Small tunnelling contractors keep asking us for the same thing: a compact tunnel excavator on crawler tracks, driver on board, with a drum cutter on the arm for soft rock and sprayed concrete. I think we can sell ten a year. It has to cut a crown 6 m above the floor. It also has to lie flat against the shoulders, up to 40° to either side, without being parked again for each strip. It should push its own spoil clear of its tracks, climb 1 in 4, and do at least 3.5 km/h on the flat. There's no mains at the face, so it must carry energy for an eight-hour shift at about three-quarters load.

Limits: 3.1 m wide, 3.5 m high when travelling, 22 t, and the back may not swing out more than 2 m from the turning centre. Customers own other tools of up to 1,200 kg. These hang on two 70 mm pins 430 mm apart, with 424 mm clear between the ears, and must go on ours. Electrics are 24 V like the rest of their fleet. It lives in dust, water and falling stone. The cab has to pass the roll-over and falling-object tests, and nothing may drop if a hose bursts or someone hits the stop. Their fitters have spanners and a grease gun, so daily jobs must be easy to reach.

We'd build it with a plate and welding shop that also machines. They have no gear grinder, and their foundry won't pour iron thicker than 60 mm. I want the build cost under €400,000, and hardly any money in tooling.

The designer's answer:

**What the heading asks for**

The hard cases are a 1,200 kg tool at full reach, a full cut at the picks, and a 1 in 4 slope at 19.5 t. Below, the arm with its cylinders is taken at 1.1 t, the boom at 1.1 t, the console at 0.95 t, the coupler at 0.35 t and the counterweight at 1.4 t. These are estimates, to be weighed.

| Choice | Alternative, at the brief's limits | Why it loses |
|---|---|---|
| Diesel, 140 kW | Battery: 105 kW × 8 h = 840 kWh, about 5 t at 6 kg/kWh | Nearly 24 t in all |
| Engine across the tail | Lengthwise: fan, engine and pumps are 1.47 m long | A 2 m tail leaves a bay of about 1.14 m |
| Arm that rolls | Plain arm: 0.78 m cutter on a 40° shoulder | Steps of 0.78 × sin 40° = 0.50 m |
| Trunnion and two cylinders | Slewing ring at the boom head | Works, but adds a ring, a geared drive and two faced flanges |
| Motor behind the drums, with gears | Motor inside a drum: 262 mm body in a 280 mm drum | 9 mm of wall left under the picks |

With the engine across, the bay is 0.94 m deep and the tail radius 1.8 m.

**Laying the cutter on the shoulder**

A console turns on the boom head, 45° each way, and carries the arm. Its trunnion has a 240 mm journal in two bronze bushes, 809 mm apart between centres. With boom, arm and tool straight out, the front bush sees about 256 kNm: 171 from a 37.5 kN cut at 4.55 m, and 85 from weight. The journal's modulus is 1.35 million mm³, so it bends at about 190 N/mm². That calls for quenched and tempered 42CrMo4. The head grows to 300 mm where it is welded through the console's back. Fatigue at its fillet and weld has still to be worked out.

The arm is a closed box, because a rolled tool twists it. A throat plate closes it from the belly to the top beside the pivot.

**Driving two drums from one side**

The case between the drums is only 150 mm wide. Three spur gears of 40, 41 and 47 teeth carry the drive down it from the motor. Torque is 1,600 cm³ × 350 bar / 2π × 0.9 × 47/40 = 9.4 kNm, or 37.5 kN at a pick radius of 251 mm. The flanks stay as hobbed and case-hardened, since there is no grinder. Module 6, 94 mm of width and teeth cut 0.3 mm thin are meant to allow for that; tooth life under 67 kN has to be calculated.

**What each axis needs and gets**

| Axis | Worst need | Available |
|---|---|---|
| Tracks | 46 kN slope + 19 kN rolling = 65 kN | 2 × 20 kNm / 0.291 m = 137 kN |
| Slew | (181 kNm of front, boom down at full reach − 23 of counterweight) × 0.24 on the slope = 38 kNm; full cut with the arm straight out and rolled 45°: 37.5 kN × sin 45° × 6.3 m = 167 kNm | 40 kNm, 50 peak |
| Boom, fully down | 170 kNm weight + 250 cut = 420 kNm | 794 kN × 0.730 m × 0.9 = 522 kNm |
| Boom, fully up, arm in line with its head | Upward 32 kNm weight + 238 cut = 270 kNm; downward 238 − 32 = 206 kNm | Upward 293 kNm; downward 191 kNm |
| Swivel, at 45° | 47 kNm weight + 15 from one drum = 62 kNm | 72 kNm |
| Arm, hanging, drawn inward | 37.5 kN × 3.94 m = 148 kNm | 101 kNm |
| Tool, fully raised | Upward 18 weight + 59 cut = 77 kNm; downward 59 kNm | Upward 55 kNm; downward 32 kNm |
| Blade | about 11 kNm to lift it | 130 kNm |

The arm falls short at both ends of its travel, the tool when it is fully raised, the boom when it presses down from its highest position, and the slew when the arm is rolled. Bigger cylinders on arm and tool would add weight beyond the boom's head, so for now the driver must take a lighter bite in all these poses. That stays open: cylinders and slew drive must grow, or the buyer agree, and his answer isn't in yet. With the arm rolled, a biting drum could still swing the upper frame against its slew drive, so the controller limits the cutter there through a proportional relief valve, by the roll, reach and slope that the tilt sensors give: straight out at 45° to 40 / 167 = 24% of its torque on the level, and almost to nothing at full reach across a 1 in 4 slope, where weight alone takes 38 of the 40 kNm. What that cuts has to be tested.

**Plate, bar and one casting**

Ten machines a year and little tooling money point to cut plate. Holes for bosses are cut 1.5 mm over size to take up the scatter of torch and bar, and the seats are bored in line afterwards.

| Pieces | Material | Process and what it asks |
|---|---|---|
| Frames, boom, console, arm, blade, cab | S355 | Cut, bent, welded; slewing-ring seats faced after welding |
| Bosses, collars, drums | S355 | Turned from hollow bar or tube |
| Pivot pins, trunnion, drum shaft | 42CrMo4 | Turned, running surfaces ground; pivot pins induction hardened |
| Bushes | Phosphor bronze | Turned, with grease grooves |
| Gears | 16MnCr5 | Hobbed, case hardened |
| Sprockets, wear beads | Wear steel, 450 HB | Cut |
| Counterweight | Cast steel | Sand cast on a flat foot, 1° draft |
| Corner of the right housing | DC01 | Small pressing, the only press tool |

The counterweight's wall is 148 mm thick. In iron it would stop at 60 mm and weigh less than half as much, so it is steel. Whether their foundry pours steel has to be asked; otherwise it must be bought in.

**Keeping stone off the driver**

The cab has two hoops of 60 × 5 square tube, 6 mm walls and four captive mounts. A 10 mm roof guard and a barred front guard stand off the cab. The driver has a roof pane to see the crown.

**Bought parts, hoses and wiring**

Engine, pumps, valves, cylinders, tracks, travel and slew drives, slewing ring and bearings are bought. The pumps draw up to 520 l/min through a 100 mm bore, at 1.1 m/s. Hoses bow forward at the boom foot for the lowered boom. Six then run to the arm in one 115 mm wrap, whose loop holds the length that raising and rolling take up.

Two 12 V batteries in series give 24 V. Apart from the starter, each consumer group has its own fuse and a plug that fits nowhere else. The stop cuts the pilot oil and the valve drivers, so the spools centre.

**Building and servicing it**

1. Weld and machine the frames; fit rollers, drives, tracks and blade.
2. Add the slewing ring, upper frame, valves, counterweight, cooler, engine and batteries.
3. Set the cab on its mounts.
4. Pin on the boom with its console, then the arm, then the cutter.
5. Fit tanks and covers last, so that the bay stays open to work in until then.

Two bay doors and a hood lid open on the daily points. A covered hand hole reaches each track tensioner, and a plugged 50 mm hole in the base plate reaches the inner ring's bolts in turn. A pump greases the slewing ring and boom foot; the other pivots have nipples.

**Check against the brief**

| Target | Verdict |
|---|---|
| 3.1 m wide | Met: 2.81 m over the blade |
| 3.5 m high, travelling | Met: 3.17 m, boom lowered |
| Tail within 2 m | Met: 1.8 m |
| 22 t | Met: 19.5 t |
| Crown at 6 m | Met: 6.5 m at the picks with the boom raised 30° of its 50° |
| 40° to each side | Met: 45° with the boom head level, 41° with it raised 30° for the crown. Slewed outward that falls to 38°, so there the arm rises instead: 15° of boom keeps 43° |
| Soft rock, sprayed concrete | To be tested; feed force is short at the ends of the arm's travel, with the tool or the boom fully raised, and sideways with the arm rolled. Where it drags the drums down at 6.3 m over the side, a full cut adds 37.5 × 5.15 = 193 kNm to the weight's and tips the machine at 220, so the controller must limit it there too |
| Spoil clear of the tracks | Not assured: blade 2.81 m, tracks 2.80 m, so 5 mm a side, which weld scatter and chain play can use up; the blade must be wider |
| 1 in 4 | Met: 137 kN against 65 |
| 3.5 km/h | Not shown yet: one pump of 260 l/min feeds both drives, which at full displacement gives only about 3 km/h before losses. So each motor is set by its own working pressure, and needs no shifting line through the rotary union, whose seven ways are full. On the flat, at about 60 bar, it stays at 70% of full displacement: 3 / 0.7 × 0.85 for losses = 3.6 km/h, so close that the speed has to be measured, and the motors' least displacement reduced if it falls short. From 150 bar it opens toward full; a track that alone works so hard runs slower, and the driver corrects that with the pedals |
| Eight-hour shift | Met by calculation: 240 l at 26 l/h is 9 h |
| 1,200 kg tools on their pins | Pins and spacing met; every axis lifts the weight; at full reach over the side it puts 158 kNm against 220 on the level; stability on a slope to be worked out, then tested |
| 24 V | Met: two 12 V batteries in series |
| Roll-over, falling objects | To be tested |
| Nothing drops | To be tested; every cylinder has a hose-burst valve, slew and travel have brakes |
| Dust, water | To be tested; pivots and drums are sealed, the cab's air is filtered |
| Easy daily service | To be tested with fitters |
| €400,000, little tooling | Not costed, which must be done before release; cut plate, unground gears, bought drives, one pattern and one small press tool serve it |

Other trade-offs: the drums have no brake and would run on after a stop. So their spool shuts off the motor when it centres, and crossover relief valves at the motor brake them; the stopping time has to be measured. The cutter can reach the cab, tracks and blade, so the controller slows each move 500 mm away and stops it at 200 mm. That protection depends on five tilt sensors. They are two-channel, and the front stops when the channels disagree. None is on the undercarriage or the blade, so there the controller also takes the slew angle, from a two-channel sensor in the rotary union, and avoids the blade's whole sweep. Near tracks and blade the protection has to be tested.

design.py (build123d, millimetres) builds the pieces and their assembly, and ends with product, the parts list, where each made piece names the folder of its shop programs. Its other words: bodies: what moves as one, the first standing still; joins: how the copies of a body hold; joints: a tree, each at 0 in the pose drawn; stops: copies that meet at the end of a range; loops: pins that close a linkage; couples: gears, screws, belts and cables; cables: drawn only; order: each copy with the way it comes from, and how far; show: about six seconds of the product at work; bends: pressed aside as the other moves; digs: goes into the ground; yearly: how many are made in a year; spec: the ratings, loads, sizes and flows of such a product; drives: what moves each axis; tools: tool points with their payload. Part 1 of 7:

FILE: design.py
"""Compact tunnel excavator with swivel arm and transverse drum cutter.

In the frame of each link x points forward, y to the driver's left and z up."""

import cmath
import math
from contextlib import suppress
from functools import cache

from build123d import *


# ---------------------------------------------------------------- pose and ranges

SLEW, ROLL, ARM_DROP, TOOL_DROP = -9, 27, 60, 11
BLADE_RANGE = (-15, 17)  # edge down, edge up
BOOM_RANGE = (-32, 50)  # fully down it lies under the cab's height
ROLL_RANGE = (-45, 45)
ARM_RANGE = (-20, 90)  # below the line of the boom head
TOOL_RANGE = (-65, 75)  # below the line of the arm
BAR = 350  # working pressure
EDGE_BREAK, EDGE_ROUND = 0.2, 0.5  # on the cut edges of large plates, which are brushed; small ones are tumbled

# ---------------------------------------------------------------- threads, pins and bushes

PITCH = {4: 0.7, 6: 1, 8: 1.25, 10: 1.5, 12: 1.75, 16: 2, 20: 2.5, 24: 3}
CLAMP_HOLE = 8.5  # for the screws that hold a plate while it is milled
CLEAR = {4: 4.5, 6: 6.6, 8: 9, 10: 11, 12: 13.5, 16: 17.5, 20: 22}
HEXAGON = {6: (10, 4), 8: (13, 5.3), 10: (16, 6.4), 12: (18, 7.5), 16: (24, 10), 20: (30, 12.5)}  # ISO 4017: across flats, head
SOCKET_HEAD = {4: (7, 3), 20: (30, 17)}  # ISO 4762: across, key
MAIN_PIN, LINK_PIN, SWIVEL_PIN, ADAPTER_PIN = 100, 80, 60, 70
PIN_PLAY, PRESS, SHIM, TACK = 0.2, 0.09, 1, 1.5  # off the pin, on the bush, beside an eye, round a boss that is welded into a cut hole
MAIN_BUSH, LINK_BUSH, GREASE_GROOVE = (115, 90), (95, 90), (6, 1.5)  # seat, length; width, depth
WIPER, WASHER, SIDE_ROOM = 8, 2.5, 3  # at each end of a boss: the dust seal in it, the thrust washer on it
MAIN_BOSS, LINK_BOSS = (145, 366), (130, 316)  # across, length
MAIN_COLLAR, COUPLER_COLLAR, CYLINDER_COLLAR = (180, 50), (160, 60), (145, 109)
LOCK_SCREW_Z, LOCK_SCREW_TAIL = -30, (150, -60)
FORK, TOOL_FORK, LUG, HEAVY_LUG = 120, 156, 30, 40  # gaps between two lugs, their thicknesses
FLAG, FLAG_R, FLAG_REACH, FLAG_SPREAD = 12, 48, 64, 17  # the keeper on a pin's end
NIPPLE, GREASE_X, GREASE_OUTLET = (16, 1.5, 10), -20, 5  # DIN 71412 thread, pitch and depth; the greaseway in a pin
MAIN_HALF, SHORT_BOSS = MAIN_BOSS[1] / 2 + SIDE_ROOM + MAIN_COLLAR[1], FORK - 2 * SIDE_ROOM

# ---------------------------------------------------------------- undercarriage

WIDTH, GAUGE, SHOE_WIDTH = 2810, 2300, 500
CHAIN_PITCH, LINKS, SPROCKET_TEETH = 171.45, 47, 21  # 6 3/4 inch chain
RAIL, PAD, GROUSER_TOP = 48, 42, 74  # from a chain pin: running face, shoe seat, ground
RAIL_Y, CHAIN_BUSH = (54, 88), 50
SPROCKET, IDLER = (-1535, 380), (1583, 380)
SPROCKET_R = CHAIN_PITCH / 2 / math.sin(2 * math.pi / SPROCKET_TEETH)
SPROCKET_TIP, SPROCKET_T, HUB_D = SPROCKET_R + 17, 40, 320
IDLER_R, ROLLER_R, CARRIER_R = 233, 70, 60
ROLLER_Z, CARRIER_Z = GROUSER_TOP + RAIL + ROLLER_R, 660
ROLLER_X = [-1080 + 370 * k for k in range(7)]
CARRIER_X = (-590, 780)
ROLLER_BOLT, CARRIER_BOLT = (60, 131), 33
BEAM_X, BEAM_HALF, BEAM_WALL, BEAM_ROOF = (-1180, 1250), 160, 10, (515, 612)  # the roof falls outward and sheds spoil
SOLE_Y, SOLE_Z, NOSE_X = (110, 210), (240, 280), 1740
GUIDE_Z, BULKHEAD_X, BULKHEAD_T, BULKHEAD_RIBS, YOKE_BOLT = 450, 580, 30, (305, 440), 45
RECOIL, HAND_HOLE, HAND_HOLE_BOLTS = 60, (1085, 395, 110), 112  # the idler's travel; x, z and height of the opening at the grease valve
GUARD_X, GUARD_Y, GUARD_Z, GUARD_RIBS = (-1130, 1500), (156, 168), 100, 15
STEP_X, STEP_Z, EYE_X = (-450, 590), 385, (-470, 350)
MOTOR_PLATE_Y, MOTOR_END_Y, MOTOR_D, SHROUD_R, TAIL_X = (-160, -135), -300, 240, 215, -1200
BRACKET_Y = (-195, -165)
FLOOR_Z, DECK_Z, CENTRE_WEB = (330, 350), (545, 565), 15
CENTRE_HALF, CENTRE_NOSE = GAUGE / 2 - BEAM_HALF, 820
DEFLECTOR_X, DEFLECTOR_Y, DEFLECTOR_BOLTS = (-860, 1070), 885, [(-95, -95), (95, -95)]
PEDESTAL, SEAT_Z, SEAT_D, PILOT = (1067, 20), (795, 845), (1085, 880), 5  # 42 inch pipe; both ring seats are faced so deep, which leaves a pilot
DRUM_WAYS, DRUM_WAY = (12, -12, 148, -148), 110  # the hose ways in the drum under the pedestal
RING_FOOT, RING_Z, RACE_R, RING_R, RING_HEIGHT = SEAT_Z[1] - PILOT, 935, 520, 600, (80, 85)  # inner ring, outer ring
RING_PAD, PAD_BORE, DRIVE_SEAT, DRIVE_SPIGOT, BOLT_HATCH = 30, 1000, (356, 25), 200, 50
SEAT_RIM, PAD_SPIGOT = 2 * (RACE_R - 2) + 0.2, 2 * RACE_R - 0.2  # they centre the inner and the outer ring
RING_MODULE, RING_TEETH, PINION_TEETH = 10, 84, 14
TRAVEL_RATIO, SLEW_RATIO = 50, 20

BLADE_PIVOT, BLADE_ANCHOR, BLADE_EYE, BLADE_Y = (960, 380), (1000, 620), (1760, 570), 385
BLADE_KNEE, BLADE_LEAN, BLADE_RAKE, BLADE_R, BLADE_T = (2315, 335), 18, 40, 400, 15
BLADE_BACK, BLADE_BOX_Z, BLADE_END, EDGE, EDGE_BEVEL = 2250, (125, 595), 20, (200, 20), 35
BLADE_ARM_Z, BLADE_ARM_T = (295, 465), 15
COVER_RISE, COVER_BOLTS = 95, [(x, y) for x in (190, 480) for y in (-30, 30)]

# ---------------------------------------------------------------- upper structure

BASE_Z, FLOOR_PLATE_Z = (RING_Z + RING_PAD, RING_Z + RING_PAD + 30), (1140, 1160)
UPPER_HALF, FIREWALL_X, FIREWALL_T, BAY_TOP = 1200, -520, 10, 1850
BAY_FACE = FIREWALL_X - FIREWALL_T
BAY_BACK, BAY_HALF, BAY_FRAME, BAY_FLANGE, TAIL_R = -1470, 1032, 6, 92, 1800
BOOM_Y, BOOM_FOOT, LIFT_FOOT = -70, (250, 1600), (830, 1120)
WEB_Y, BEARER_Y, FRONT_X, APRON_X = (186, 211), (-530, -515), 770, (935, 945)
LIFT_BOX, LIFT_BOX_T = [(680, BASE_Z[1]), (680, 1215, 80), (520, 1340)], 25  # the front plate
LIFT_BULKHEAD = (320, 1280)  # x and top of the plate behind the lift ribs
CROSS_X, CROSS_T = (-490, 200), 15
SKIRT_T, SKIRT_INSET = 8, 125
SKIRT = [(850, BEARER_Y[0]), (825, -1082, 200), (FIREWALL_X, -1180), (-1400, -1015, 300), (-1730, -330, 300), (-1730, 330, 300), (-1400, 1015, 300), (FIREWALL_X, 1180), (250, 1180, 300), (APRON_X[0], 960), (APRON_X[0], BEARER_Y[0])]
TAIL_PLAN, WEB_END, BEARER_END = [(FIREWALL_X, UPPER_HALF), (-1900, 970)], -1580, -1480
WEIGHT_HALF, WEIGHT_WALL, WEIGHT_FLANGE, WEIGHT_DRAFT = 960, 148, (240, 60), 1
SKIN, COVER_GAP = 3, 2  # sheet of the covers, and the gap under them
HOUSING_PLAN = [(FIREWALL_X, -UPPER_HALF), (835, -1092), (858, -570), (FIREWALL_X, -570)]
HOUSING_LEAN, HOUSING_CORNER, HOUSING_EDGE = (3, 12, 19), 180, 70  # outer, front and inner wall; radius of the outer corner, and of the other edges
HOUSING_TOP, HOUSING_FALL = (600, -1100, 1885), (10, 3)  # a point of the top; its fall outward and forward
GRILLES = [[(235, 475), (985, 475), (935, 610), (235, 610)], [(260, 260), (1050, 260), (1010, 410), (245, 410)], [(390, 60), (930, 60), (1045, 195), (300, 195)]]  # along and up the outer wall
BEZEL = [(345, 25, 40), (965, 25, 40), (1095, 205, 60), (965, 645, 50), (190, 645, 50), (215, 230, 60)]
GRILLE_SEAT, BEZEL_T = 22, 8
HOOD_TOP, HOOD_LAP, HOOD_BOLTS = 2120, 50, [(x, BAY_TOP - 25) for x in (-620, -1000, -1380)]
HOOD = [(BAY_HALF + SKIN, BAY_TOP - HOOD_LAP), (BAY_HALF + SKIN, 1975, 110), (440, HOOD_TOP, 900)]  # its left half
VENT, LOUVRE, VENT_PITCH = 20, 30, 40  # slots too narrow for a hand
BAY_HINGE, BAY_DOOR, LID_HINGE, LID = (-585, 1480), (725, 560), (-1400, 0), (470, 540)  # the middle of each hinge line; length and width of the opening
HINGE_RISE, HINGE_SET, HINGE_STOP, LEAF_BOLTS, WING_BOLTS = 12, 30, 100, [(-32, y) for y in (-20, 20)], [(50, y) for y in (-20, 20)]
TAB, TAB_HOLE = (60, 70, 8), 45
ENGINE_AT, MOUNT_H, FAN = (-1050, -130, 1450), 60, (700, 150)  # on the crankshaft; across, and above it
ENGINE_FEET = [(x, y) for x in (-215, 215) for y in (-270, 330)]
INTAKE, EXHAUST = (375, 10), (-260, 780)  # from the crankshaft
PUMP_Y, SAE_3 = 440, (451, 428.62, 409.58)  # SAE J617 flywheel housing no. 3: across, circle of its 12 M10, pilot
CORE_X, CORE_Y, CORE_TOP, SHROUD_Y = (-1460, -600), (-790, -660), 2010, -620  # 0.73 m2
COOLER_BOLTS, BULKHEAD_PLATE = [(x, z) for x in (-1380, -680) for z in (1185, 1995)], 8
TANK_X, TANK_LENGTH, TANK_WALL, TANK_BAFFLE = -730, 370, 4, 600  # the oil tank, 155 l
TANK = [(975, 8), (975, 700, 40), (345, 700, 40), (345, 8)]
TANK_FILTER, TANK_OUTLET, TANK_COVER, TANK_GLASS, TANK_DRAIN = (0, 780), (470, 100), (0, 250), (-110, 560), (-130, 530)
SUCTION, FILTER_SEAT, TANK_BOSS = (110, 100), (220, 150, 16), (40, 20)  # 520 l/min flow in at 1.1 m/s
TANK_BOLTS = [(x, TANK[0][0] + 24) for x in (-155, 155)] + [(x, TANK[-1][0] - 24) for x in (-70, 155)]
FUEL_X, FUEL_NECKS, FUEL_DRAIN = (-465, 590), [(300, -970), (-380, -950)], (-170, -820)  # the fuel tank, 240 l; filler, sender
FUEL = [(-630, 8), (-630, 135, 40), (-826, 705, 40), (-1062, 705, 40), (-1062, 8)]
FUEL_BOLTS, DECK_HATCHES = [(x + s * 23, y) for x, s in zip(FUEL_X, (-1, 1)) for y in (-980, -680)], (-170, 350)
VALVE_Y, SPOOL, MAIN_VALVE, TOOL_VALVE, PILOT_BLOCK = -400, 50, (-230, 7), (235, 3), 520  # x, spools
BATTERY, LEDGE = (175, 353, 190), 10.5  # DIN L5 case with B13 ledge
CLAMP_X, CLAMP_HOLES = -1370, [(-45, 0), (45, 0)]
CLAMP_Y = [620 + k * (BATTERY[1] + 16) for k in (-1, 0, 1)]
GREASER, BOTTLE = (-370, 1700), (-20, 1680)  # on the firewall
HOSE_PORT, WIRE_PORT, HEATER_PORT, FUEL_PORT, PILOT_PORT, LAMP_PORT = (-400, 1440), (300, 1500), (300, 1380), (-720, 1240), (130, 1275), (700, -775)
PORT, LAMP_PORT_D, MASTER_SWITCH, RING_GREASE = 70, 30, (-1400, 1640), (-507, -185)
AIR_WINDOW, DECK_SENSOR = (-1015, -830, 1320, 1760, 40), (150, 1680)  # the grilles feed the cooler through it
BELLY_HATCHES = [(-1180, -920, -220, 80, 40), (-1200, -800, 400, 700, 40)]  # under sump, pumps and oil tank: for their plugs, and for the cooling air
PEDAL_HATCH, HATCH_LAP, APRON_BOLTS = (660, 870, 340, 800), 40, [(505 + 48 * k, 1030) for k in (-1, 0, 1)]

CAB_X, CAB_Y, CAB_Z, CAB_WALL = (-500, 950), (190, 1175), (1185, 3020), 6
CAB_KNEE, CAB_LEAN, CAB_BEND, CAB_ROUND, CAB_SEAM = 1800, 17, 200, 170, (1020, 2780)
CAB_CORNER = (290, 930, 1740)  # the lower left corner is cut off between these x, y and z
CAB_FLOOR = (FLOOR_PLATE_Z[1] + MOUNT_H, FLOOR_PLATE_Z[1] + MOUNT_H + 10)
CAB_FEET, CAB_BAR = [(-390, 280), (-390, 1070), (540, 280), (540, 980)], (150, 25)
MOUNT_CUP, MOUNT_FLANGE, MOUNT_BOLTS = 110, (130, 15), [(x, y) for x in (-50, 50) for y in (-50, 50)]
POST, POST_TOP, HOOP_X, GLASS, LAP = 60, 2780, (-464, -20), 8, 18
LOW_WINDOW = [(305, 1350, 25), (870, 1350, 25), (1015, 1630, 25), (1015, 1690, 25), (305, 1690, 25)]
HIGH_WINDOW = [(305, 90, 25), (1015, 90, 25), (1015, 990, 25), (305, 990, 25)]  # up the leaning part
ROOF_WINDOW = (335, 1015, 1050, 60)  # its two sides, its start up the leaning part, and its end in x
SIDE_WINDOW = [(60, 1900, 50), (830, 1900, 50), (540, 2860, 50), (60, 2860, 50)]
QUARTER_WINDOW = [(-400, 2150, 40), (-100, 2150, 40), (-100, 2740, 40), (-400, 2740, 40)]
BACK_WINDOW = [(300, 2200, 40), (1050, 2200, 40), (1050, 2680, 40), (300, 2680, 40)]
DOORWAY = [(60, 1290, 40), (330, 1290, 40), (870, 1790, 60), (560, 2860, 60), (60, 2860, 40)]
DOOR_WINDOWS = [[(115, 1920, 40), (775, 1920, 40), (520, 2805, 40), (115, 2805, 40)], [(115, 1345, 30), (310, 1345, 30), (750, 1750, 20), (115, 1750, 30)]]
HINGE_PIN, HINGE_WASHER = 50.5, (24, 8.4, 2)  # the pin stands just over its eye; ISO 7093-1 M8
DOOR_T, HINGE, HINGE_Z, LATCH, BUFFER = 4, (0, CAB_Y[1] + 22), (1550, 2600), (790, 1835), (-400, 1835)
GRAB_HANDLE = ((520, 1473), (795, 1728))
GUARD_GAP, GUARD_T, GUARD_BAR, GUARD_TOP, GUARD_RAIL_Z = 50, 10, 16, 1060, 1720
GUARD_BAR_Y, GUARD_BAR_FEET = [255 + 139 * k for k in range(6)], (1260, 1470)
GUARD_BOLTS = [(y, 1240) for y in (325, 740)], [(y, 950) for y in (225, 1068)]  # upright part, leaning part
HEIGHT, ROOF_POSTS = 3170, [(x, y) for x in (-250, 380) for y in (290, 1060)]
SEAT_AT, SEAT_BOLTS, STICKS = (80, 660), [(x, y) for x in (-170, 170) for y in (-190, 190)], [(250, y) for y in (-340, 340)]
PEDALS_AT, DASH_AT, CLIMATE_AT = (760, 600), (710, 270), (-325, 675)
AIR_FILTER, SCREEN_WIPER, WASHER_AT, WIPE = (-240, 1810), (250, 540), (-230, 1450), 90  # in the left wall, the screen and the right wall
BOARD, BOARD_AT, BOARD_RISE = (270, 100, 1.6), (480, 1800), 12
BOARD_PLUGS, PLUG_Y = {"supply": -108, "solenoid": -67, "stop": -29, "lamps": 9, "controller": 47, "fan": 80, "greaser": 110}, -31
BOARD_HOLES, BOARD_COVER = [(x, y) for x in (-129, -43, 43, 129) for y in (-44, 44)], 185
CONTROLLER_AT, REAR_CAMERA, SIDE_CAMERA = (850, 1800), (-280, 675), (-120, 250)

# ---------------------------------------------------------------- boom, console and arm

BOOM_HALF, BOOM_WALL, OVERHANG = 170, 15, 10
HEAD_X, HEAD_Z, HEAD_WALL, HEAD_TOP = (900, 1580), 3360, 25, 3590  # bulkheads, swivel axis
BOOM_BELLY = [(250, 1470), (360, 1470, 100), (500, 2290, 650), (HEAD_X[1] - HEAD_WALL, 3000)]
BOOM_BACK = [(HEAD_X[0], 3040), (20, 2280, 550), (135, 1470, 100), (250, 1470)]
BAFFLE_HALF, BAFFLES = 160, [((245, 1900), (600, 1860)), ((760, 2690), (900, 2520))]  # each by its middle and a point in line
CAP_X, CAP_Z, CAP_R = 480, 3100, 120  # rolled, because so deep a channel doesn't clear the brake
LIFT_EYE, LIFT_LUG_X = (1540, 2860), (1280, 1617)
WRAP, WRAP_D = (1135, -268, 3030), 115  # where the hoses to the arm enter their wrap
HOSE_BLOCK, BLOCK_SLOPE, BLOCK_BOLT, JUNCTION_X, HEAD_SENSOR = (745, 3210), 45, 115, 950, (760, 3300)
BLOCK_PITCH, BLOCK_T = 60, 50  # room for a spanner on each hose's nut
TRUNNION, TRUNNION_BUSH, TRUNNION_BOSS, THRUST = 240, (260, 90), (296, 262), 9.5
SHOULDER, SHOULDER_D, SHOULDER_R, THRUST_D, K_GROOVE = 184, 300, 12, 286, 20  # the trunnion's head, and the bevels for its weld
YOKE, SWIVEL_EYE = 40, 132  # plate, and the room for the cylinders between two of them
SWIVEL_LEVER, SWIVEL_ANCHOR = (216, -42), (150, -850)
SWIVEL_X = HEAD_X[1] + YOKE
CONSOLE_BACK, CONSOLE_FOOT, CONSOLE_FOOT_T, CONSOLE_HALF, CHEEK_Y, CHEEK_FOOT = (200, 250), -920, 50, 215, (135, 160), -850
REAR_BOSS_X, RETAINER_D, CONSOLE_RIB_Z, TRUNNION_NIPPLE, CENTRE_HOLE = 895, 300, -170, -72, 9
TRUNNION_END = REAR_BOSS_X - THRUST - 0.5 - SWIVEL_X
TRUNNION_GREASE = [(TRUNNION_END, -1, 55), (CONSOLE_BACK[1], 1, 121)]  # from each end to the groove of a bush
ARM_PIVOT, ARM_ANCHOR, SENSOR_AT = (745, 135), (527, -293), (330, 150)

ARM_LENGTH, ARM_WALL, ARM_ROOT_R, ARM_TIP_R = 2375, 15, 135, 90
ARM_FLARE = [(470, 205), (1480, 150)]  # half width of the box at these places
ARM_TOP = [(-50, 135), (470, 135, 600), (2270, 92)]
ARM_BELLY = [(640, -150), (1400, -215, 600), (1800, -215, 600), (2290, -95)]
ARM_THROAT = [(245, 135), (245, 28, 45), (430, -72, 150), (660, -148)]  # just clear of the console when the arm hangs down
ARM_EYE, ARM_CYLINDER_Y, ARM_EYE_WIDTH = (1620, -70), 280, 90
CYLINDER_SEAT = ARM_CYLINDER_Y - ARM_EYE_WIDTH / 2 - SHIM
ARM_BAFFLE_X, TOOL_LUG_X = (660, 1020), (650, 1050)  # a baffle stands over each end of the tool cylinder's lugs
WING_END, WING_LENGTH, WING_HALF, WING_DEPTH, WING_FALL, WING_T = (1700, 103), 1180, 415, 250, 4, 10
LAMP_X, LAMP_Y, LAMP_Z = (280, 450), 345, (-35, 130)
ARM_SENSOR = (1900, 40)
TOOL_ANCHOR, ROCKER_PIVOT, ROCKER, PUSH_LINK = (525, -372), (2075, 0), 480, 410
LINK_PLATE_Y, TOOL_EYE_WIDTH = (115, 140), 82

# ---------------------------------------------------------------- coupler and cutter

COUPLER_EAR, COUPLER_T, COUPLER_WEB = (215, -310), 50, (300, 325)
COUPLER_Y, COUPLER_PAD = LINK_BOSS[1] / 2 + SIDE_ROOM, (170, 45)
HOOK_PIN, LOCK_PIN, HOOK_PLAY = (400, -350), (400, 80), 0.5  # class 20 coupler: pins of 70 at 430
LOCK_BOLTS = [(y, z) for y in (-115, 115) for z in (-10, 200)]  # on both sides of the pin that the wedge holds
TOOL_SENSOR = (0, 190)
EAR_Y, EAR_T = COUPLER_Y + COUPLER_T + SHIM, 30
ADAPTER_X, ADAPTER_HALF, NECK_X, NECK_D, FLANGE_T = (585, 625), 335, 845, 355.6, 25
FLANGE_BOLTS = [(y, z) for y in (-240, -110, 110, 240) for z in (-255, 255)] + [(y, z) for y in (-255, 255) for z in (-120, 120)]
CASE_X, CASE_Y, CASE_R, CASE_BAND, NOSE_T, CAP_SEAM = NECK_X + FLANGE_T, (50, 75), 160, 40, 20, 1400
CASE_FACE, WINDOW_X, LID_T, GASKET = CASE_Y[1] - 1, (1040, 1350), 15, (2, 1.6)  # the faced seats; the opening for the gears; the gasket, free and squeezed
GUSSET, GUSSET_T, DRUM_X = (305, 1260), 20, 1560  # half width at the top, lower end
FILLER_X, BAND_HOLES, WEAR_BEADS = 1010, [(1375, y) for y in (-54, -18, 18, 54)], range(-72, 73, 12)
GEAR_MODULE, GEAR_ANGLE, GEAR_TEETH, GEAR_WIDTH, GEAR_HUB, BACKLASH = 6, 25, (40, 41, 47), 94, 96, 0.3  # pinion, idler, drum gear
IDLER_PLAY, IDLER_SHIM = 0.03, 1.5  # its pin slides through its bearings, whose inner rings lie between two shims
IDLER_GEAR_X = DRUM_X - GEAR_MODULE * (GEAR_TEETH[1] + GEAR_TEETH[2]) / 2
CUTTER_MOTOR_X = IDLER_GEAR_X - GEAR_MODULE * (GEAR_TEETH[0] + GEAR_TEETH[1]) / 2
LID_BOLTS = [(1035 + 80 * k, s * 63) for k in range(5) for s in (1, -1)] + [(WINDOW_X[0] - 16, 0), (WINDOW_X[1] + 16, 0)]
SHAFT, SHAFT_HALF, BEARING, BEARING_Y = (100, 90), 315, (160, 40), 95  # spherical roller bearing 22218
SHAFT_FITS = (SHAFT[0] + PRESS, SHAFT[1] + 0.02, SHAFT[1] - 0.05)  # shrunk into the gear (16 kNm), m5 under the bearings, centring the drums
BEARING_SEAT, BEARING_FLOAT = BEARING[0] - 0.04, 0.5  # N7; room behind each outer ring for the welded case's scatter
GEAR_KEY = (28, 16, 10, 90)  # DIN 6885: width, height, depth in the shaft, length
SPLINE_MODULE, SPLINE_PLAY, DRUM_SPLINE, MOTOR_SPLINE = 2, 0.1, 42, 33
SPLINE_Y, RELIEF, PINION_FLOOR, PLUGS = 220, (78, 30, 4), -25, [(CUTTER_MOTOR_X, z) for z in (-110, 110)]  # the hob's relief: across, wide, corner radius
SPIGOT, MOTOR_SPIGOT, SPIGOT_PLAY, CASE_FLANGES = 170, 260, 0.06, (244, 316)  # the motor comes out with its pinion on
FACE_SEAL, O_RING = (160, 126, 16), (3.5, 4.6, 2.75)  # across, bore, width of a half; cord, width and depth of its room
LEAD_IN = (5, 15)  # length and angle of the cone on which the O-ring rides up onto its seat
SPIGOT_SEAT, MOTOR_SEAT_D = SPIGOT + SPIGOT_PLAY, MOTOR_SPIGOT + SPIGOT_PLAY
MOTOR_COVER_X, MOTOR_COVER_Y, MOTOR_COVER_BOLTS = 1090, (80, 315), [(125, 960), (205, 960), (125, 1060)]
DRUM_R, DRUM_Y = 140, (80, 235, 345)  # inner end, start of the dome, outer end
PICK_ROWS = [(130, 0, 7, 0), (197, 0, 7, 22), (DRUM_Y[1], 13, 7, 46), (DRUM_Y[1], 41, 5, 20)]  # y, lean outward, picks, angle of the first
DRUM_TURN = 170
HOLDER, ATTACK, PICK_SHANK = (60, 72, -38), 45, 25  # across, top, heel


# ================================================================ outlines and features

AXES = {"x": Vector(1, 0, 0), "y": Vector(0, 1, 0), "z": Vector(0, 0, 1)}
SIDES = (1, -1)  # left, right
CUT, KEEP, FAR = Mode.SUBTRACT, Mode.INTERSECT, 4000


def unit(z):
    return z / abs(z)


def spot(z):
    return Vector(z.real, z.imag)


def polar(r, angle, about=(0, 0)):
    return about[0] + r * math.cos(math.radians(angle)), about[1] + r * math.sin(math.radians(angle))


def pattern(r, count, start=0, about=(0, 0)):
    return [polar(r, start + 360 * k / count, about) for k in range(count)]


def pair(at, spread):
    return [(at[0] + s * spread, at[1]) for s in SIDES]


def middle(a, b):
    return (a[0] + b[0]) / 2, (a[1] + b[1]) / 2


def heading(a, b):
    return math.degrees(math.atan2(b[1] - a[1], b[0] - a[0]))


def swung(point, about, angle):
    return polar(math.dist(point, about), heading(about, point) + angle, about)


def height(a, b, u):
    """Where the line from a to b passes u."""
    return a[1] + (b[1] - a[1]) * (u - a[0]) / (b[0] - a[0])


def mirrored(corners):
    return [(c[0], -c[1], *c[2:]) for c in reversed(corners)]


def flipped(corners):
    """The other half of a section across the machine."""
    return [(-c[0], *c[1:]) for c in reversed(corners)]


def linked(nodes, closed):
    """Edges through nodes (start, middle of an arc or None, end), with lines between them."""
    edges = []
    for k, (a, mid, b) in enumerate(nodes):
        if abs(b - a) > 1e-6:
            edges.append(Edge.make_line(spot(a), spot(b)) if mid is None else Edge.make_three_point_arc(spot(a), spot(mid), spot(b)))
        if (closed or k + 1 < len(nodes)) and abs((after := nodes[(k + 1) % len(nodes)][0]) - b) > 1e-6:
            edges.append(Edge.make_line(spot(b), spot(after)))
    return edges


def trace(corners, closed=False, shift=0):
    """Nodes of a path through corners (u, v), (u, v, radius) or (u, v, -chamfer), moved to its left by shift."""
    points, nodes = [complex(*c[:2]) for c in corners], []
    for k, (p, corner) in enumerate(zip(points, corners)):
        a = unit(p - points[k - 1] if closed or k else points[1] - p)
        b = unit(points[(k + 1) % len(points)] - p) if closed or k + 1 < len(points) else a
        bend, r = cmath.phase(b / a), corner[2] if len(corner) > 2 else 0
        if r > 0:
            reach = r * abs(math.tan(bend / 2))
            start, centre = p - a * reach + 1j * a * shift, p - a * reach + 1j * a * math.copysign(r, bend)
            nodes.append((start, centre + (start - centre) * cmath.exp(0.5j * bend), p + b * reach + 1j * b * shift))
        else:
            p += 1j * unit(a + b) * shift / math.cos(bend / 2)
            nodes.append((p + a * r, None, p - b * r))
    return nodes


def outline(*corners, inset=0):
    """A flat shape through its corners, anticlockwise."""
    return Face(Wire(linked(trace(corners, True, inset), True)))


def strip(left, right, *path):
    """The section of a bent plate whose two faces lie so far to the left of a path."""
    return Face(Wire(linked(trace(path, shift=left) + [n[::-1] for n in trace(path, shift=right)[::-1]], True)))


def belt_edges(wheels):
    centres, radii, nodes = [complex(*w[:2]) for w in wheels], [w[2] if len(w) > 2 else 0 for w in wheels], []
    outs = [-1j * unit(c - centres[k - 1]) * cmath.exp(-1j * math.asin((radii[k] - radii[k - 1]) / abs(c - centres[k - 1]))) for k, c in enumerate(centres)]
    for c, r, a, b in zip(centres, radii, outs, outs[1:] + outs[:1]):
        wrap = math.copysign(cmath.phase(b / a if r > 0 else a / b) % math.tau, r)
        nodes.append((c + r * a, c + r * a * cmath.exp(0.5j * wrap), c + r * b))
    return linked(nodes, True)


def belt(*wheels):
    """The shape that a belt takes, anticlockwise, round points (u, v) and circles (u, v, r); a negative r is hollow."""
    return Face(Wire(belt_edges(wheels)))


def disc(d, at=(0, 0)):
    return Pos(*at) * Face(Wire.make_circle(d / 2))


def rect(u0, u1, v0, v1, r=0):
    return outline((u0, v0, r), (u1, v0, r), (u1, v1, r), (u0, v1, r))


def slot(a, b, width):
    return belt((*a, width / 2), (*b, width / 2))


def gear(module, teeth, backlash=BACKLASH, angle=20, tip=1, root=1.25, phase=0):
    """Involute teeth of this pressure angle, one of them at phase; their roots are those that a hob leaves."""
    pitch, pressure = module * teeth / 2, math.radians(angle)
    base, deep = pitch * math.cos(pressure), root * module
    half = (math.pi * module / 2 - backlash) / (2 * pitch)
    nose = 0.25 * module
    corner, foot = half * pitch + (deep - nose) * math.tan(pressure) + nose / math.cos(pressure), []
    for slope in map(math.radians, (0, 25, 45, 80 - angle, 90 - angle)):
        roll = (nose - deep) * math.tan(slope)
        foot.append((complex(pitch - deep + nose, roll) - cmath.rect(nose, slope)) * cmath.exp(1j * (corner - roll) / pitch))
    low = max(abs(foot[-1]), base)
    radii = [low + (pitch + tip * module - low) * (k / 5) ** 1.5 for k in range(6)]
    flank = [cmath.rect(r, half + math.tan(pressure) - pressure - math.tan(a := math.acos(base / r)) + a) for r in radii]
    foot[-1], edges = flank[0], []
    for k in range(teeth):
        way, step = cmath.rect(1, math.radians(phase) + math.tau * k / teeth), cmath.rect(1, math.tau / teeth)
        edges += [Edge.make_spline([spot(way * p.conjugate()) for p in run]) for run in (foot, flank)]
        edges.append(Edge.make_three_point_arc(*(spot(way * p) for p in (flank[-1].conjugate(), abs(flank[-1]), flank[-1]))))
        edges += [Edge.make_spline([spot(way * p) for p in run[::-1]]) for run in (flank, foot)]
        edges.append(Edge.make_three_point_arc(*(spot(way * p) for p in (foot[0], abs(foot[0]) * step**0.5, step * foot[0].conjugate()))))
    return Face(Wire(edges))


def plain_gear(module, teeth, backlash, tip, root, phase=0):
    """Teeth with straight flanks, for bought gears."""
    pitch, half = module * teeth / 2, math.pi * module / 4 - backlash / 2
    steps = [(pitch - root * module, half + root * module * 0.36 * (teeth > 30)), (pitch, half), (pitch + tip * module, half - tip * module * (0.36 + 2.4 / teeth))]
    tooth = [(r, -math.degrees(w / r)) for r, w in steps] + [(r, math.degrees(w / r)) for r, w in reversed(steps)]
    return outline(*(polar(r, phase + 360 * k / teeth + a) for k in range(teeth) for r, a in tooth))


def across(axis, level):
    """The sketch plane across an axis: its u and v are (y, z), (x, z) or (x, y)."""
    return {"x": Plane.YZ.offset(level), "y": Plane.XZ.offset(-level), "z": Plane.XY.offset(level)}[axis]


def seat(frame, axis, level, way, point=(0, 0), tail=0):
    """The place on a face across an axis, with z pointing out of that face (way: 1 or -1) and x at the angle tail."""
    plane, (u, v) = across(axis, level), polar(1, tail)
    return frame * Plane(plane.from_local_coords(point), plane.x_dir * u + plane.y_dir * v, AXES[axis] * way).location


def seats(frame, axis, level, way, points):
    return [seat(frame, axis, level, way, p) for p in points]


def pointing(frame, way):
    """A direction of a frame, "+x" or three numbers, as seen from outside."""
    way = AXES[way[1]] * int(way[0] + "1") if isinstance(way, str) else Vector(way).normalized()
    return (frame * Pos(way)).position - frame.position


def layer(axis, a, b, *shapes, mode=Mode.ADD, on=Location()):
    """Extrudes flat shapes along an axis from a to b."""
    extrude([on * across(axis, a).location * s for s in shapes], b - a, pointing(on, "+" + axis), mode=mode)


def plate(axis, thickness, *shapes):
    layer(axis, -thickness / 2, thickness / 2, *shapes)


def through(axis, *shapes, span=(-4000, 4000), on=Location()):
    layer(axis, *span, *shapes, mode=CUT, on=on)


def holes(axis, d, *points, span=(-4000, 4000), on=Location()):
    through(axis, *(disc(d, p) for p in points), span=span, on=on)


def boss_holes(axis, d, *points):
    """Cut with room for the torch's scatter and the bar's; each boss lies in the bottom of its hole when it is tacked."""
    holes(axis, d + TACK, *((u, v + TACK / 2) for u, v in points))


def block(x0, x1, y0, y1, z0, z1, r=0, mode=Mode.ADD):
    layer("z", z0, z1, rect(x0, x1, y0, y1, r), mode=mode)


def turned(axis, *profile, at=(0, 0), mode=Mode.ADD):
    """Revolves a profile of (radius, level) about an axis."""
    place = seat(Location(), axis, 0, 1, at)
    revolve(place * Plane.XZ.location * outline(*profile), Axis(place.position, AXES[axis]), mode=mode)


def sleeve(outside, bore, a, b, edge=1):
    """The profile of a ring with chamfered ends."""
    inner = -edge if bore else 0
    return [(bore / 2, a, inner), (outside / 2, a, -edge), (outside / 2, b, -edge), (bore / 2, b, inner)]


def tapped(axis, d, level, way, depth, *points):
    """Blind threads in a face that looks along way."""
    core, end = (d - PITCH[d]) / 2, depth + 3 * PITCH[d]
    profile = [(0, 0), (d / 2, 0), (d / 2, depth), (core, depth), (core, end), (0, end + 0.6 * core)]
    for point in points:
        turned(axis, *((r, level - way * s) for r, s in profile), at=point, mode=CUT)


def cut_edges(piece):
    """The square outside edges of a plate; holes up to 20 are left to drill and tap."""
    beside = {}
    for face in piece.faces():
        for edge in face.edges():
            beside.setdefault(edge, []).append(face.normal_at(edge @ 0.5))
    return [edge for edge, normals in beside.items() if normals[0].cross(normals[-1]).dot(edge % 0.5) > 0.7 and not (edge.is_closed and edge.length < 21 * math.pi)]


def deburred(piece, free=lambda edge: True):
    """A plate as it leaves the brushes: its free edges chamfered, or rounded where a chamfer does not run round their corners."""
    plate = piece.solid()
    edges = [edge for edge in cut_edges(plate) if free(edge)]
    with suppress(ValueError):
        return plate.chamfer(EDGE_BREAK, None, edges)
    with suppress(ValueError):
        return plate.fillet(EDGE_ROUND, edges)
    return plate


def unbored(edge):
    return not edge.is_closed


def lower_corners(corners, insets):
    """The corners of a polygon whose sides have moved to their right, each by its inset."""
    points = [complex(*c[:2]) for c in corners]
    ways = [unit(b - a) for a, b in zip(points, points[1:] + points[:1])]
    moved = [p + (insets[k] * ways[k - 1] - insets[k - 1] * ways[k]) / (ways[k - 1].conjugate() * ways[k]).imag for k, p in enumerate(points)]
    return [(p.real, p.imag, *c[2:]) for p, c in zip(moved, corners)]


def leaning(a, b, z, lean):
    """The place of a wall that stands on the line from a to b and leans to its left: x along it, y up it, z out of it."""
    return Pos(*a[:2], z) * Rot(0, 0, heading(a, b)) * Rot(90 - lean, 0, 0)


# ================================================================ places that follow from the sizes

UNDER = Rot(0, 0, -90)
UPPER = UNDER * Rot(0, 0, SLEW)
BOOM = UPPER * Pos(0, BOOM_Y, 0)
HEAD = BOOM * Pos(SWIVEL_X, 0, HEAD_Z)
CONSOLE = HEAD * Rot(ROLL, 0, 0)
ARM = CONSOLE * Pos(ARM_PIVOT[0], 0, ARM_PIVOT[1]) * Rot(0, ARM_DROP, 0)
TOOL = ARM * Pos(ARM_LENGTH, 0, 0) * Rot(0, TOOL_DROP, 0)
DRUMS = TOOL * Pos(DRUM_X, 0, 0)
ENGINE = UPPER * Pos(*ENGINE_AT)
SCREEN = Pos(CAB_X[1], 0, CAB_KNEE) * Rot(0, -CAB_LEAN, 0)  # the leaning part of the cab's front
LIP = Pos(BLADE_KNEE[0], 0, BLADE_KNEE[1]) * Rot(0, 90 - BLADE_RAKE, 0)  # x runs down the blade's lower lip, z out of its face
WING = Pos(WING_END[0], 0, WING_END[1]) * Rot(0, -WING_FALL, 0)

SPROCKET_BOLTS, MOTOR_BOLTS, MOTOR_LID_BOLTS = pattern(185, 16), pattern(147, 12), pattern(85, 3, 90)
INNER_RING_BOLTS, OUTER_RING_BOLTS = pattern(478, 36), pattern(570, 36, 5)
UNION_BOLTS, UNION_ARM_BOLTS = pattern(55, 4, 45), pattern(115, 2)
SLEW_DRIVE = (-math.sqrt((RING_MODULE * (RING_TEETH - PINION_TEETH) / 2) ** 2 - BOOM_Y**2), BOOM_Y)
SLEW_DRIVE_BOLTS = pattern(152, 8, 22.5)
SEAT_CLAMPS, PAD_CLAMPS = pattern(531, 8), pattern(510, 8)  # they hold each ring while it is faced
BOLT_HATCH_AT = (math.sqrt(478**2 - BOOM_Y**2), BOOM_Y)
PUMP_BOLTS, RETAINER_BOLTS, FILTER_BOLTS = pattern(SAE_3[1] / 2, 12, 15), pattern(72, 6, 30), pattern(94, 4, 45)
WEIGHT_BOLTS = [polar(TAIL_R - 32, 180 + 15 * (k - 2)) for k in range(5)]  # from below, where the deck overhangs the skirt
CUTTER_MOTOR_BOLTS, HOUSING_BOLTS = pattern(145, 16, 11.25), pattern(108, 8, 22.5)
FLAG_BOLTS = [(0, FLAG_SPREAD), (0, -FLAG_SPREAD), (FLAG_REACH, 0)]

EDGE_END = BLADE_KNEE[1] / math.cos(math.radians(BLADE_RAKE))  # down the lip to the ground
EDGE_BOLTS = [(EDGE_END - 140, 290 * (k - 4.5)) for k in range(10)]
BLADE_PATH = [polar(305, 90 - BLADE_LEAN, BLADE_KNEE), (*BLADE_KNEE, BLADE_R), polar(EDGE_END - 70, BLADE_RAKE - 90, BLADE_KNEE)]

FRONT_WEB = [(1230, -CENTRE_HALF), (1230, -720, 70), (CENTRE_NOSE, -560, 70)]
FRONT_WEB += mirrored(FRONT_WEB)
WAIST_WEB = [(520, CENTRE_HALF), (520, 740, 100), (-420, 740, 100), (-420, CENTRE_HALF)]
REAR_WEB = [(-1050, CENTRE_HALF), (-1050, 720, 70), (-720, 450, 70)]
REAR_WEB += mirrored(REAR_WEB)
CENTRE_PLAN = FRONT_WEB + WAIST_WEB + REAR_WEB + mirrored(WAIST_WEB)

SKIRT_FOOT = lower_corners(SKIRT, [SKIRT_INSET] * 9 + [0, 0])
SKIRT_LEAN = -math.degrees(math.atan2(SKIRT_INSET, FLOOR_PLATE_Z[0] - BASE_Z[1]))
SKIRT_LAMPS = [leaning(SKIRT[b], SKIRT[a], FLOOR_PLATE_Z[0], SKIRT_LEAN) * Pos(along, -65, SKIRT_T) for a, b, along in ((0, 1, 245), (8, 9, 190))]
HOUSING_WALLS = [leaning(a, b, FLOOR_PLATE_Z[1], lean) for a, b, lean in zip(HOUSING_PLAN, HOUSING_PLAN[1:], HOUSING_LEAN)]
HOUSING_ROOF, NOSE_PRESS = Pos(*HOUSING_TOP) * Rot(*HOUSING_FALL, 0), Rot(20, 35, 0)
HOOD_SLOPE = 180 - heading(*HOOD[1:])
HOOD_SLOPES = {s: Pos(0, s * HOOD[2][0], HOOD_TOP) * Rot(-s * HOOD_SLOPE, 0, 0) for s in SIDES}
BAY_DOORS = [seat(Location(), "y", s * BAY_HALF, s, BAY_HINGE, 180) for s in SIDES]  # x runs from the hinges to the latch, z out of the frame
HOOD_LID = seat(Location(), "z", HOOD_TOP + SKIN, 1, LID_HINGE)
BOOM_BLOCK = seat(Location(), "y", -BOOM_HALF - BOOM_WALL, -1, HOSE_BLOCK, BLOCK_SLOPE - 90)  # the oil goes through it along y


def tab(wall, along, lean):
    """The place of a tab that stands inside a cover's wall."""
    return wall * Pos(along, SKIN * math.tan(math.radians(lean)), -SKIN)


HOUSING_TABS = [tab(HOUSING_WALLS[k], along, HOUSING_LEAN[k]) for k, along in ((0, 100), (0, 1120), (2, 220), (2, 1320))]

CAB_TOP = (CAB_X[1] - (CAB_Z[1] - CAB_KNEE) * math.tan(math.radians(CAB_LEAN)), CAB_Z[1])
CAB_PROFILE = [(CAB_X[1], CAB_Z[0]), (CAB_X[1], CAB_KNEE, CAB_BEND), (*CAB_TOP, CAB_ROUND), (CAB_X[0], CAB_Z[1], CAB_ROUND), (CAB_X[0], CAB_Z[0])]
CAB_IN = (CAB_X[0] + CAB_WALL, CAB_X[1] - CAB_WALL, CAB_Y[0] + CAB_WALL, CAB_Y[1] - CAB_WALL)
CORNER = [(CAB_IN[1], CAB_IN[3], CAB_CORNER[2]), (CAB_IN[1], CAB_CORNER[1], CAB_Z[0]), (CAB_CORNER[0], CAB_IN[3], CAB_Z[0])]


def cab_front_path(bottom, top):
    return [(CAB_X[1], bottom), CAB_PROFILE[1], polar(top, 90 + CAB_LEAN, (CAB_X[1], CAB_KNEE))]


def linkage(drop):
    """In the arm's frame, at this angle of the tool: the rocker's far pin, and the coupler's ear."""
    ear = swung((ARM_LENGTH + COUPLER_EAR[0], COUPLER_EAR[1]), (ARM_LENGTH, 0), -drop)
    span = math.dist(ROCKER_PIVOT, ear)
    return polar(ROCKER, heading(ROCKER_PIVOT, ear) - math.degrees(math.acos((span**2 + ROCKER**2 - PUSH_LINK**2) / (2 * span * ROCKER))), ROCKER_PIVOT), ear


def between(frame, a, b, y=0):
    """The frame at a whose x points to b, both in the side view."""
    return frame * Pos(a[0], y, a[1]) * Rot(0, -heading(a, b), 0)


ROCKER_EYE, LINK_EYE = linkage(TOOL_DROP)
ROCKERS, LINK = between(ARM, ROCKER_PIVOT, ROCKER_EYE), between(ARM, ROCKER_EYE, LINK_EYE)


class Ram:
    """A double-acting cylinder; its closed length and stroke follow from the pin distances at the ends of its joint's range.

    Base and nose are the free lengths at its two pins; its valve block stands at the angle valve round the barrel, from y toward z, at the cap end or at the rod end."""

    def __init__(self, bore, rod, pin, widths, base, nose, valve, lengths, grams, at_rod_end=False):
        self.bore, self.rod, self.pin, self.widths, self.base, self.nose, self.valve, self.grams = bore, rod, pin, widths, base, nose, valve, grams
        self.closed, self.open = 5 * math.floor(min(lengths) / 5 - 0.2), 5 * math.ceil(max(lengths) / 5 + 0.2)
        self.stroke, self.outside, self.eye = self.open - self.closed, bore + 2 * round(bore / 11), 1.75 * pin
        self.floor, self.piston = base + bore // 4, round(0.55 * bore)
        self.gland = self.closed - nose - self.floor - self.piston - self.stroke  # 110 at least: room for guide, seals and cushion
        first, last = base + 20, self.closed - nose - self.gland + 15
        self.block, self.far_port = (last - VALVE_BLOCK[0], first) if at_rod_end else (first, last - FAR_PORT)
        self.push, self.pull = (BAR / 10 * math.pi / 4 * d2 for d2 in (bore**2, bore**2 - rod**2))
        self.name = f"hydraulic cylinder {bore}/{rod} x {self.stroke}, {BAR} bar, cushioned, with hose-burst valve and sealed steel bushes"

    def port(self, k, out=0):
        """One of the two ports in the top of its valve block."""
        return (self.block + VALVE_BLOCK[0] / 2 + k * 28, *polar(self.outside / 2 + VALVE_BLOCK[2] + out, self.valve))


def arm_eye(drop):
    return swung((ARM_PIVOT[0] + ARM_EYE[0], ARM_PIVOT[1] + ARM_EYE[1]), ARM_PIVOT, -drop)


EYE, VALVE_BLOCK, FEED_PIPE, FAR_PORT = FORK - 2 * SHIM, (110, 60, 40), 22, 50
RAMS = {
    "Blade": Ram(110, 60, LINK_PIN, (EYE, EYE), 125, 130, 210, [math.dist(BLADE_ANCHOR, swung(BLADE_EYE, BLADE_PIVOT, a)) for a in BLADE_RANGE], (36000, 18000)),
    "Lift": Ram(170, 100, LINK_PIN, (EYE, EYE), 125, 125, 180, [math.dist(LIFT_FOOT, swung(LIFT_EYE, BOOM_FOOT, a)) for a in BOOM_RANGE], (128000, 102000)),
    "Swivel": Ram(110, 56, SWIVEL_PIN, (SWIVEL_EYE - 2 * SHIM,) * 2, 72, 75, 90, [math.dist(SWIVEL_ANCHOR, swung(SWIVEL_LEVER, (0, 0), a)) for a in ROLL_RANGE], (33000, 19000)),
    "Arm": Ram(115, 75, LINK_PIN, (ARM_EYE_WIDTH,) * 2, 95, 95, 270, [math.dist(ARM_ANCHOR, arm_eye(a)) for a in ARM_RANGE], (60000, 47000)),
    "Tool": Ram(125, 80, LINK_PIN, (TOOL_FORK - 2 * SHIM, TOOL_EYE_WIDTH), 115, 95, 227, [math.dist(TOOL_ANCHOR, linkage(a)[0]) for a in TOOL_RANGE], (66000, 50000), at_rod_end=True),  # its cap end dips between the console's cheeks
}
SWIVEL_PLANE = CONSOLE * Pos(SWIVEL_EYE / 2, 0, 0) * Rot(0, 0, 90)  # its side view is the console's front view
RAM_ENDS = {  # frame, the barrel's pin, the rod's pin, y
    "Blade": [(UNDER, BLADE_ANCHOR, BLADE_EYE, s * BLADE_Y) for s in SIDES],
    "Lift": [(BOOM, LIFT_FOOT, LIFT_EYE, 0)],
    "Swivel": [(SWIVEL_PLANE, (s * SWIVEL_ANCHOR[0], SWIVEL_ANCHOR[1]), swung((s * SWIVEL_LEVER[0], SWIVEL_LEVER[1]), (0, 0), -ROLL), 0) for s in SIDES],
    "Arm": [(CONSOLE, ARM_ANCHOR, arm_eye(ARM_DROP), s * ARM_CYLINDER_Y) for s in SIDES],
    "Tool": [(ARM, TOOL_ANCHOR, ROCKER_EYE, 0)],
}
BARRELS = {name: [between(*end) for end in ends] for name, ends in RAM_ENDS.items()}
RODS = {name: [between(*end) * Pos(math.dist(end[1], end[2]), 0, 0) for end in ends] for name, ends in RAM_ENDS.items()}

TREADS = [(x, ROLLER_Z, ROLLER_R) for x in (ROLLER_X[0], ROLLER_X[-1])] + [(*IDLER, IDLER_R)] + [(x, CARRIER_Z, CARRIER_R) for x in reversed(CARRIER_X)]


def chain_pins():
    """The pins of a chain, link by link round sprocket, rollers and idler."""
    wheels = [(*SPROCKET, SPROCKET_R)] + [(x, z, math.hypot(r + RAIL, CHAIN_PITCH / 2 * (r == IDLER_R))) for x, z, r in TREADS]
    way = [(p.X, p.Y) for edge in belt_edges(wheels) for p in edge.positions([k / math.ceil(edge.length / 2) for k in range(math.ceil(edge.length / 2))])]
    pins = [polar(SPROCKET_R, 180 - 2 * 720 / SPROCKET_TEETH, SPROCKET)]
    start = min(range(len(way)), key=lambda k: math.dist(way[k], pins[0]))
    for point in way[start:] + way[:start]:
        if math.dist(point, pins[-1]) >= CHAIN_PITCH:
            pins.append(polar(CHAIN_PITCH, heading(pins[-1], point), pins[-1]))
    return pins[:LINKS]


CHAIN = chain_pins()
CHAIN_LINKS = list(zip(CHAIN, CHAIN[1:] + CHAIN[:1]))


# ================================================================ pins, bushes and bosses


def greaseway(x, level, way, depth):
    """From a nipple's thread in the end face that looks along way, and out through the journal"""
    (d, pitch, tap), end = NIPPLE, depth + GREASE_OUTLET
    core = (d - pitch) / 2
    turned("z", *((r, level - way * s) for r, s in ((0, 0), (d / 2, 0), (d / 2, tap), (core, tap), (core, end), (0, end + 0.6 * core))), at=(x, 0), mode=CUT)
    holes("x", GREASE_OUTLET, (0, level - way * depth), span=(x - 100, x))


def pin(d, length, keepers=1, grease=0, play=PIN_PLAY):
    """A ground pin from z = 0 down; so many of its ends are tapped for a keeper, and drilled so deep for grease."""
    with BuildPart() as p:
        turned("z", *sleeve(d - play, 0, -length, 0, 2))
        for level, way in [(0, 1), (-length, -1)][:keepers]:
            tapped("z", 12, level, way, 22, *FLAG_BOLTS[:2])
            if grease:
                greaseway(GREASE_X, level, way, grease)
    return p.part


def make_grease_nipple():
    with BuildPart() as p:
        turned("z", (0, -7), (NIPPLE[0] / 2, -7), (NIPPLE[0] / 2, 0), (2.5, 3), (2, 6), (3.25, 8), (2, 10.5), (0, 10.5))
        layer("z", 0, 3, outline(*pattern(17 / math.sqrt(3), 6)))
    return p.part


PIN_HALF = ARM_CYLINDER_Y + SHIM + ARM_EYE_WIDTH / 2
PIN_ENDS = {  # length, ends with a keeper, depth to a bush's groove or the room between two bushes; a cylinder's eye has a nipple of its own
    "Main pin": (2 * MAIN_HALF, 1, 160),
    "Cylinder pin": (FORK + 2 * LUG, 1, 90),
    "Arm cylinder pin": (2 * PIN_HALF, 2, 0),
    "Rocker pin": (2 * (COUPLER_Y + LUG), 2, 90),
    "Coupler pin": (2 * (COUPLER_Y + COUPLER_COLLAR[1]), 1, 170),
}


def make_main_pin():
    return pin(MAIN_PIN, *PIN_ENDS["Main pin"])


def make_lift_pin():
    return pin(LINK_PIN, FORK + 2 * HEAVY_LUG)


def make_tool_pin():
    return pin(LINK_PIN, TOOL_FORK + 2 * LUG)


def make_arm_cylinder_pin():
    return pin(LINK_PIN, *PIN_ENDS["Arm cylinder pin"])


def make_cylinder_pin():
    return pin(LINK_PIN, *PIN_ENDS["Cylinder pin"])


def make_rocker_pin():
    return pin(LINK_PIN, *PIN_ENDS["Rocker pin"])


def make_coupler_pin():
    return pin(LINK_PIN, *PIN_ENDS["Coupler pin"])


def make_swivel_pin():
    return pin(SWIVEL_PIN, SWIVEL_EYE + 2 * YOKE)


def make_idler_gear_pin():
    return pin(SHAFT[1], 2 * CASE_Y[1], play=IDLER_PLAY)


def make_pin_keeper():
    with BuildPart() as p:
        layer("z", 0, FLAG, belt((0, 0, FLAG_R), (FLAG_REACH, 0, 19)))
        holes("z", CLEAR[12], *FLAG_BOLTS)
        holes("z", 22, (GREASE_X, 0))  # for the grease gun
    return p.part


def make_swivel_keeper():
    """No wider than its pin, which lies close beside the boom's head"""
    with BuildPart() as p:
        layer("z", 0, FLAG, belt((0, 0, SWIVEL_PIN / 2), (FLAG_REACH, 0, 19)))
        holes("z", CLEAR[12], *FLAG_BOLTS)
    return p.part

def keeper_holes(at, *tails):
    """The thread for a keeper's screw, and a spare one with which a worn pin is turned."""
    return [polar(FLAG_REACH, tail, at) for tail in tails]


def make_pin_cap():
    with BuildPart() as p:
        layer("z", 0, FLAG, disc(110))
        holes("z", CLEAR[12], *FLAG_BOLTS[:2])
    return p.part


def grooved(bore, length):
    """The inside of a bush from z = 0 down, with a grease groove at half its length."""
    width, depth = GREASE_GROOVE
    return [(bore / 2 + out, -length / 2 + s * width / 2) for out, s in ((0, 1), (depth, 1), (depth, -1), (0, -1))]


def bush(bore, outside, length):
    with BuildPart() as p:
        turned("z", *sleeve(outside + PRESS, bore, -length, 0), *grooved(bore, length))
    return p.part


def make_main_bush():
    return bush(MAIN_PIN, *MAIN_BUSH)


def make_link_bush():
    return bush(LINK_PIN, *LINK_BUSH)


def wiper(bore, outside):
    """A dust seal in a steel case; its lip looks outward, lets old grease out and keeps grit from the bush"""
    lip = (bore - PIN_PLAY) / 2 - 0.2
    with BuildPart() as p:
        turned("z", (bore / 2 + 1, -WIPER), (outside / 2, -WIPER), (outside / 2, 0), (bore / 2 + 4, 0), (bore / 2 + 4, -4), (lip + 1, -0.5), (lip, -1.5), (bore / 2 + 1, -5))
    return p.part


def make_main_seal():
    return wiper(MAIN_PIN, MAIN_BUSH[0])


def make_link_seal():
    return wiper(LINK_PIN, LINK_BUSH[0])


def washer(outside, bore):
    with BuildPart() as p:
        turned("z", *sleeve(outside, bore + 0.5, 0, WASHER, 0))
    return p.part


def make_main_washer():
    return washer(MAIN_BOSS[0], MAIN_PIN)


def make_link_washer():
    return washer(LINK_BOSS[0], LINK_PIN)


def boss(outside, length, bore, seat_d, seat_length):
    """A welded boss with a seat (H7, bored after welding) for a bush and a dust seal at each end."""
    end, step = length / 2, length / 2 - WIPER - seat_length
    with BuildPart() as p:
        turned("z", (seat_d / 2, -end, -1), (outside / 2, -end, -2), (outside / 2, end, -2), (seat_d / 2, end, -1), (seat_d / 2, step), (bore / 2, step), (bore / 2, -step), (seat_d / 2, -step))
    return p.part


def make_main_boss():
    return boss(*MAIN_BOSS, MAIN_PIN + 6, *MAIN_BUSH)


def make_link_boss():
    return boss(*LINK_BOSS, LINK_PIN + 6, *LINK_BUSH)


def make_short_boss():
    """Bored right through, for one bush between two dust seals."""
    with BuildPart() as p:
        turned("z", *sleeve(LINK_BOSS[0], LINK_BUSH[0], -SHORT_BOSS / 2, SHORT_BOSS / 2))
    return p.part


def collar(outside, length, bore, keeper=True):
    """A welded collar for a pin (H7, bored after welding), from z = 0 down."""
    with BuildPart() as p:
        turned("z", *sleeve(outside, bore, -length, 0))
        if keeper:
            holes("z", 12, *pattern(FLAG_REACH, 2))
    return p.part


def make_main_collar():
    return collar(*MAIN_COLLAR, MAIN_PIN)


def make_coupler_collar():
    return collar(*COUPLER_COLLAR, LINK_PIN)


def make_cylinder_collar():
    """A screw through its side locks the pin."""
    with BuildPart() as p:
        add(collar(*CYLINDER_COLLAR, LINK_PIN, False))
        holes("x", 16, (0, LOCK_SCREW_Z), span=(0, 100))
    return p.part
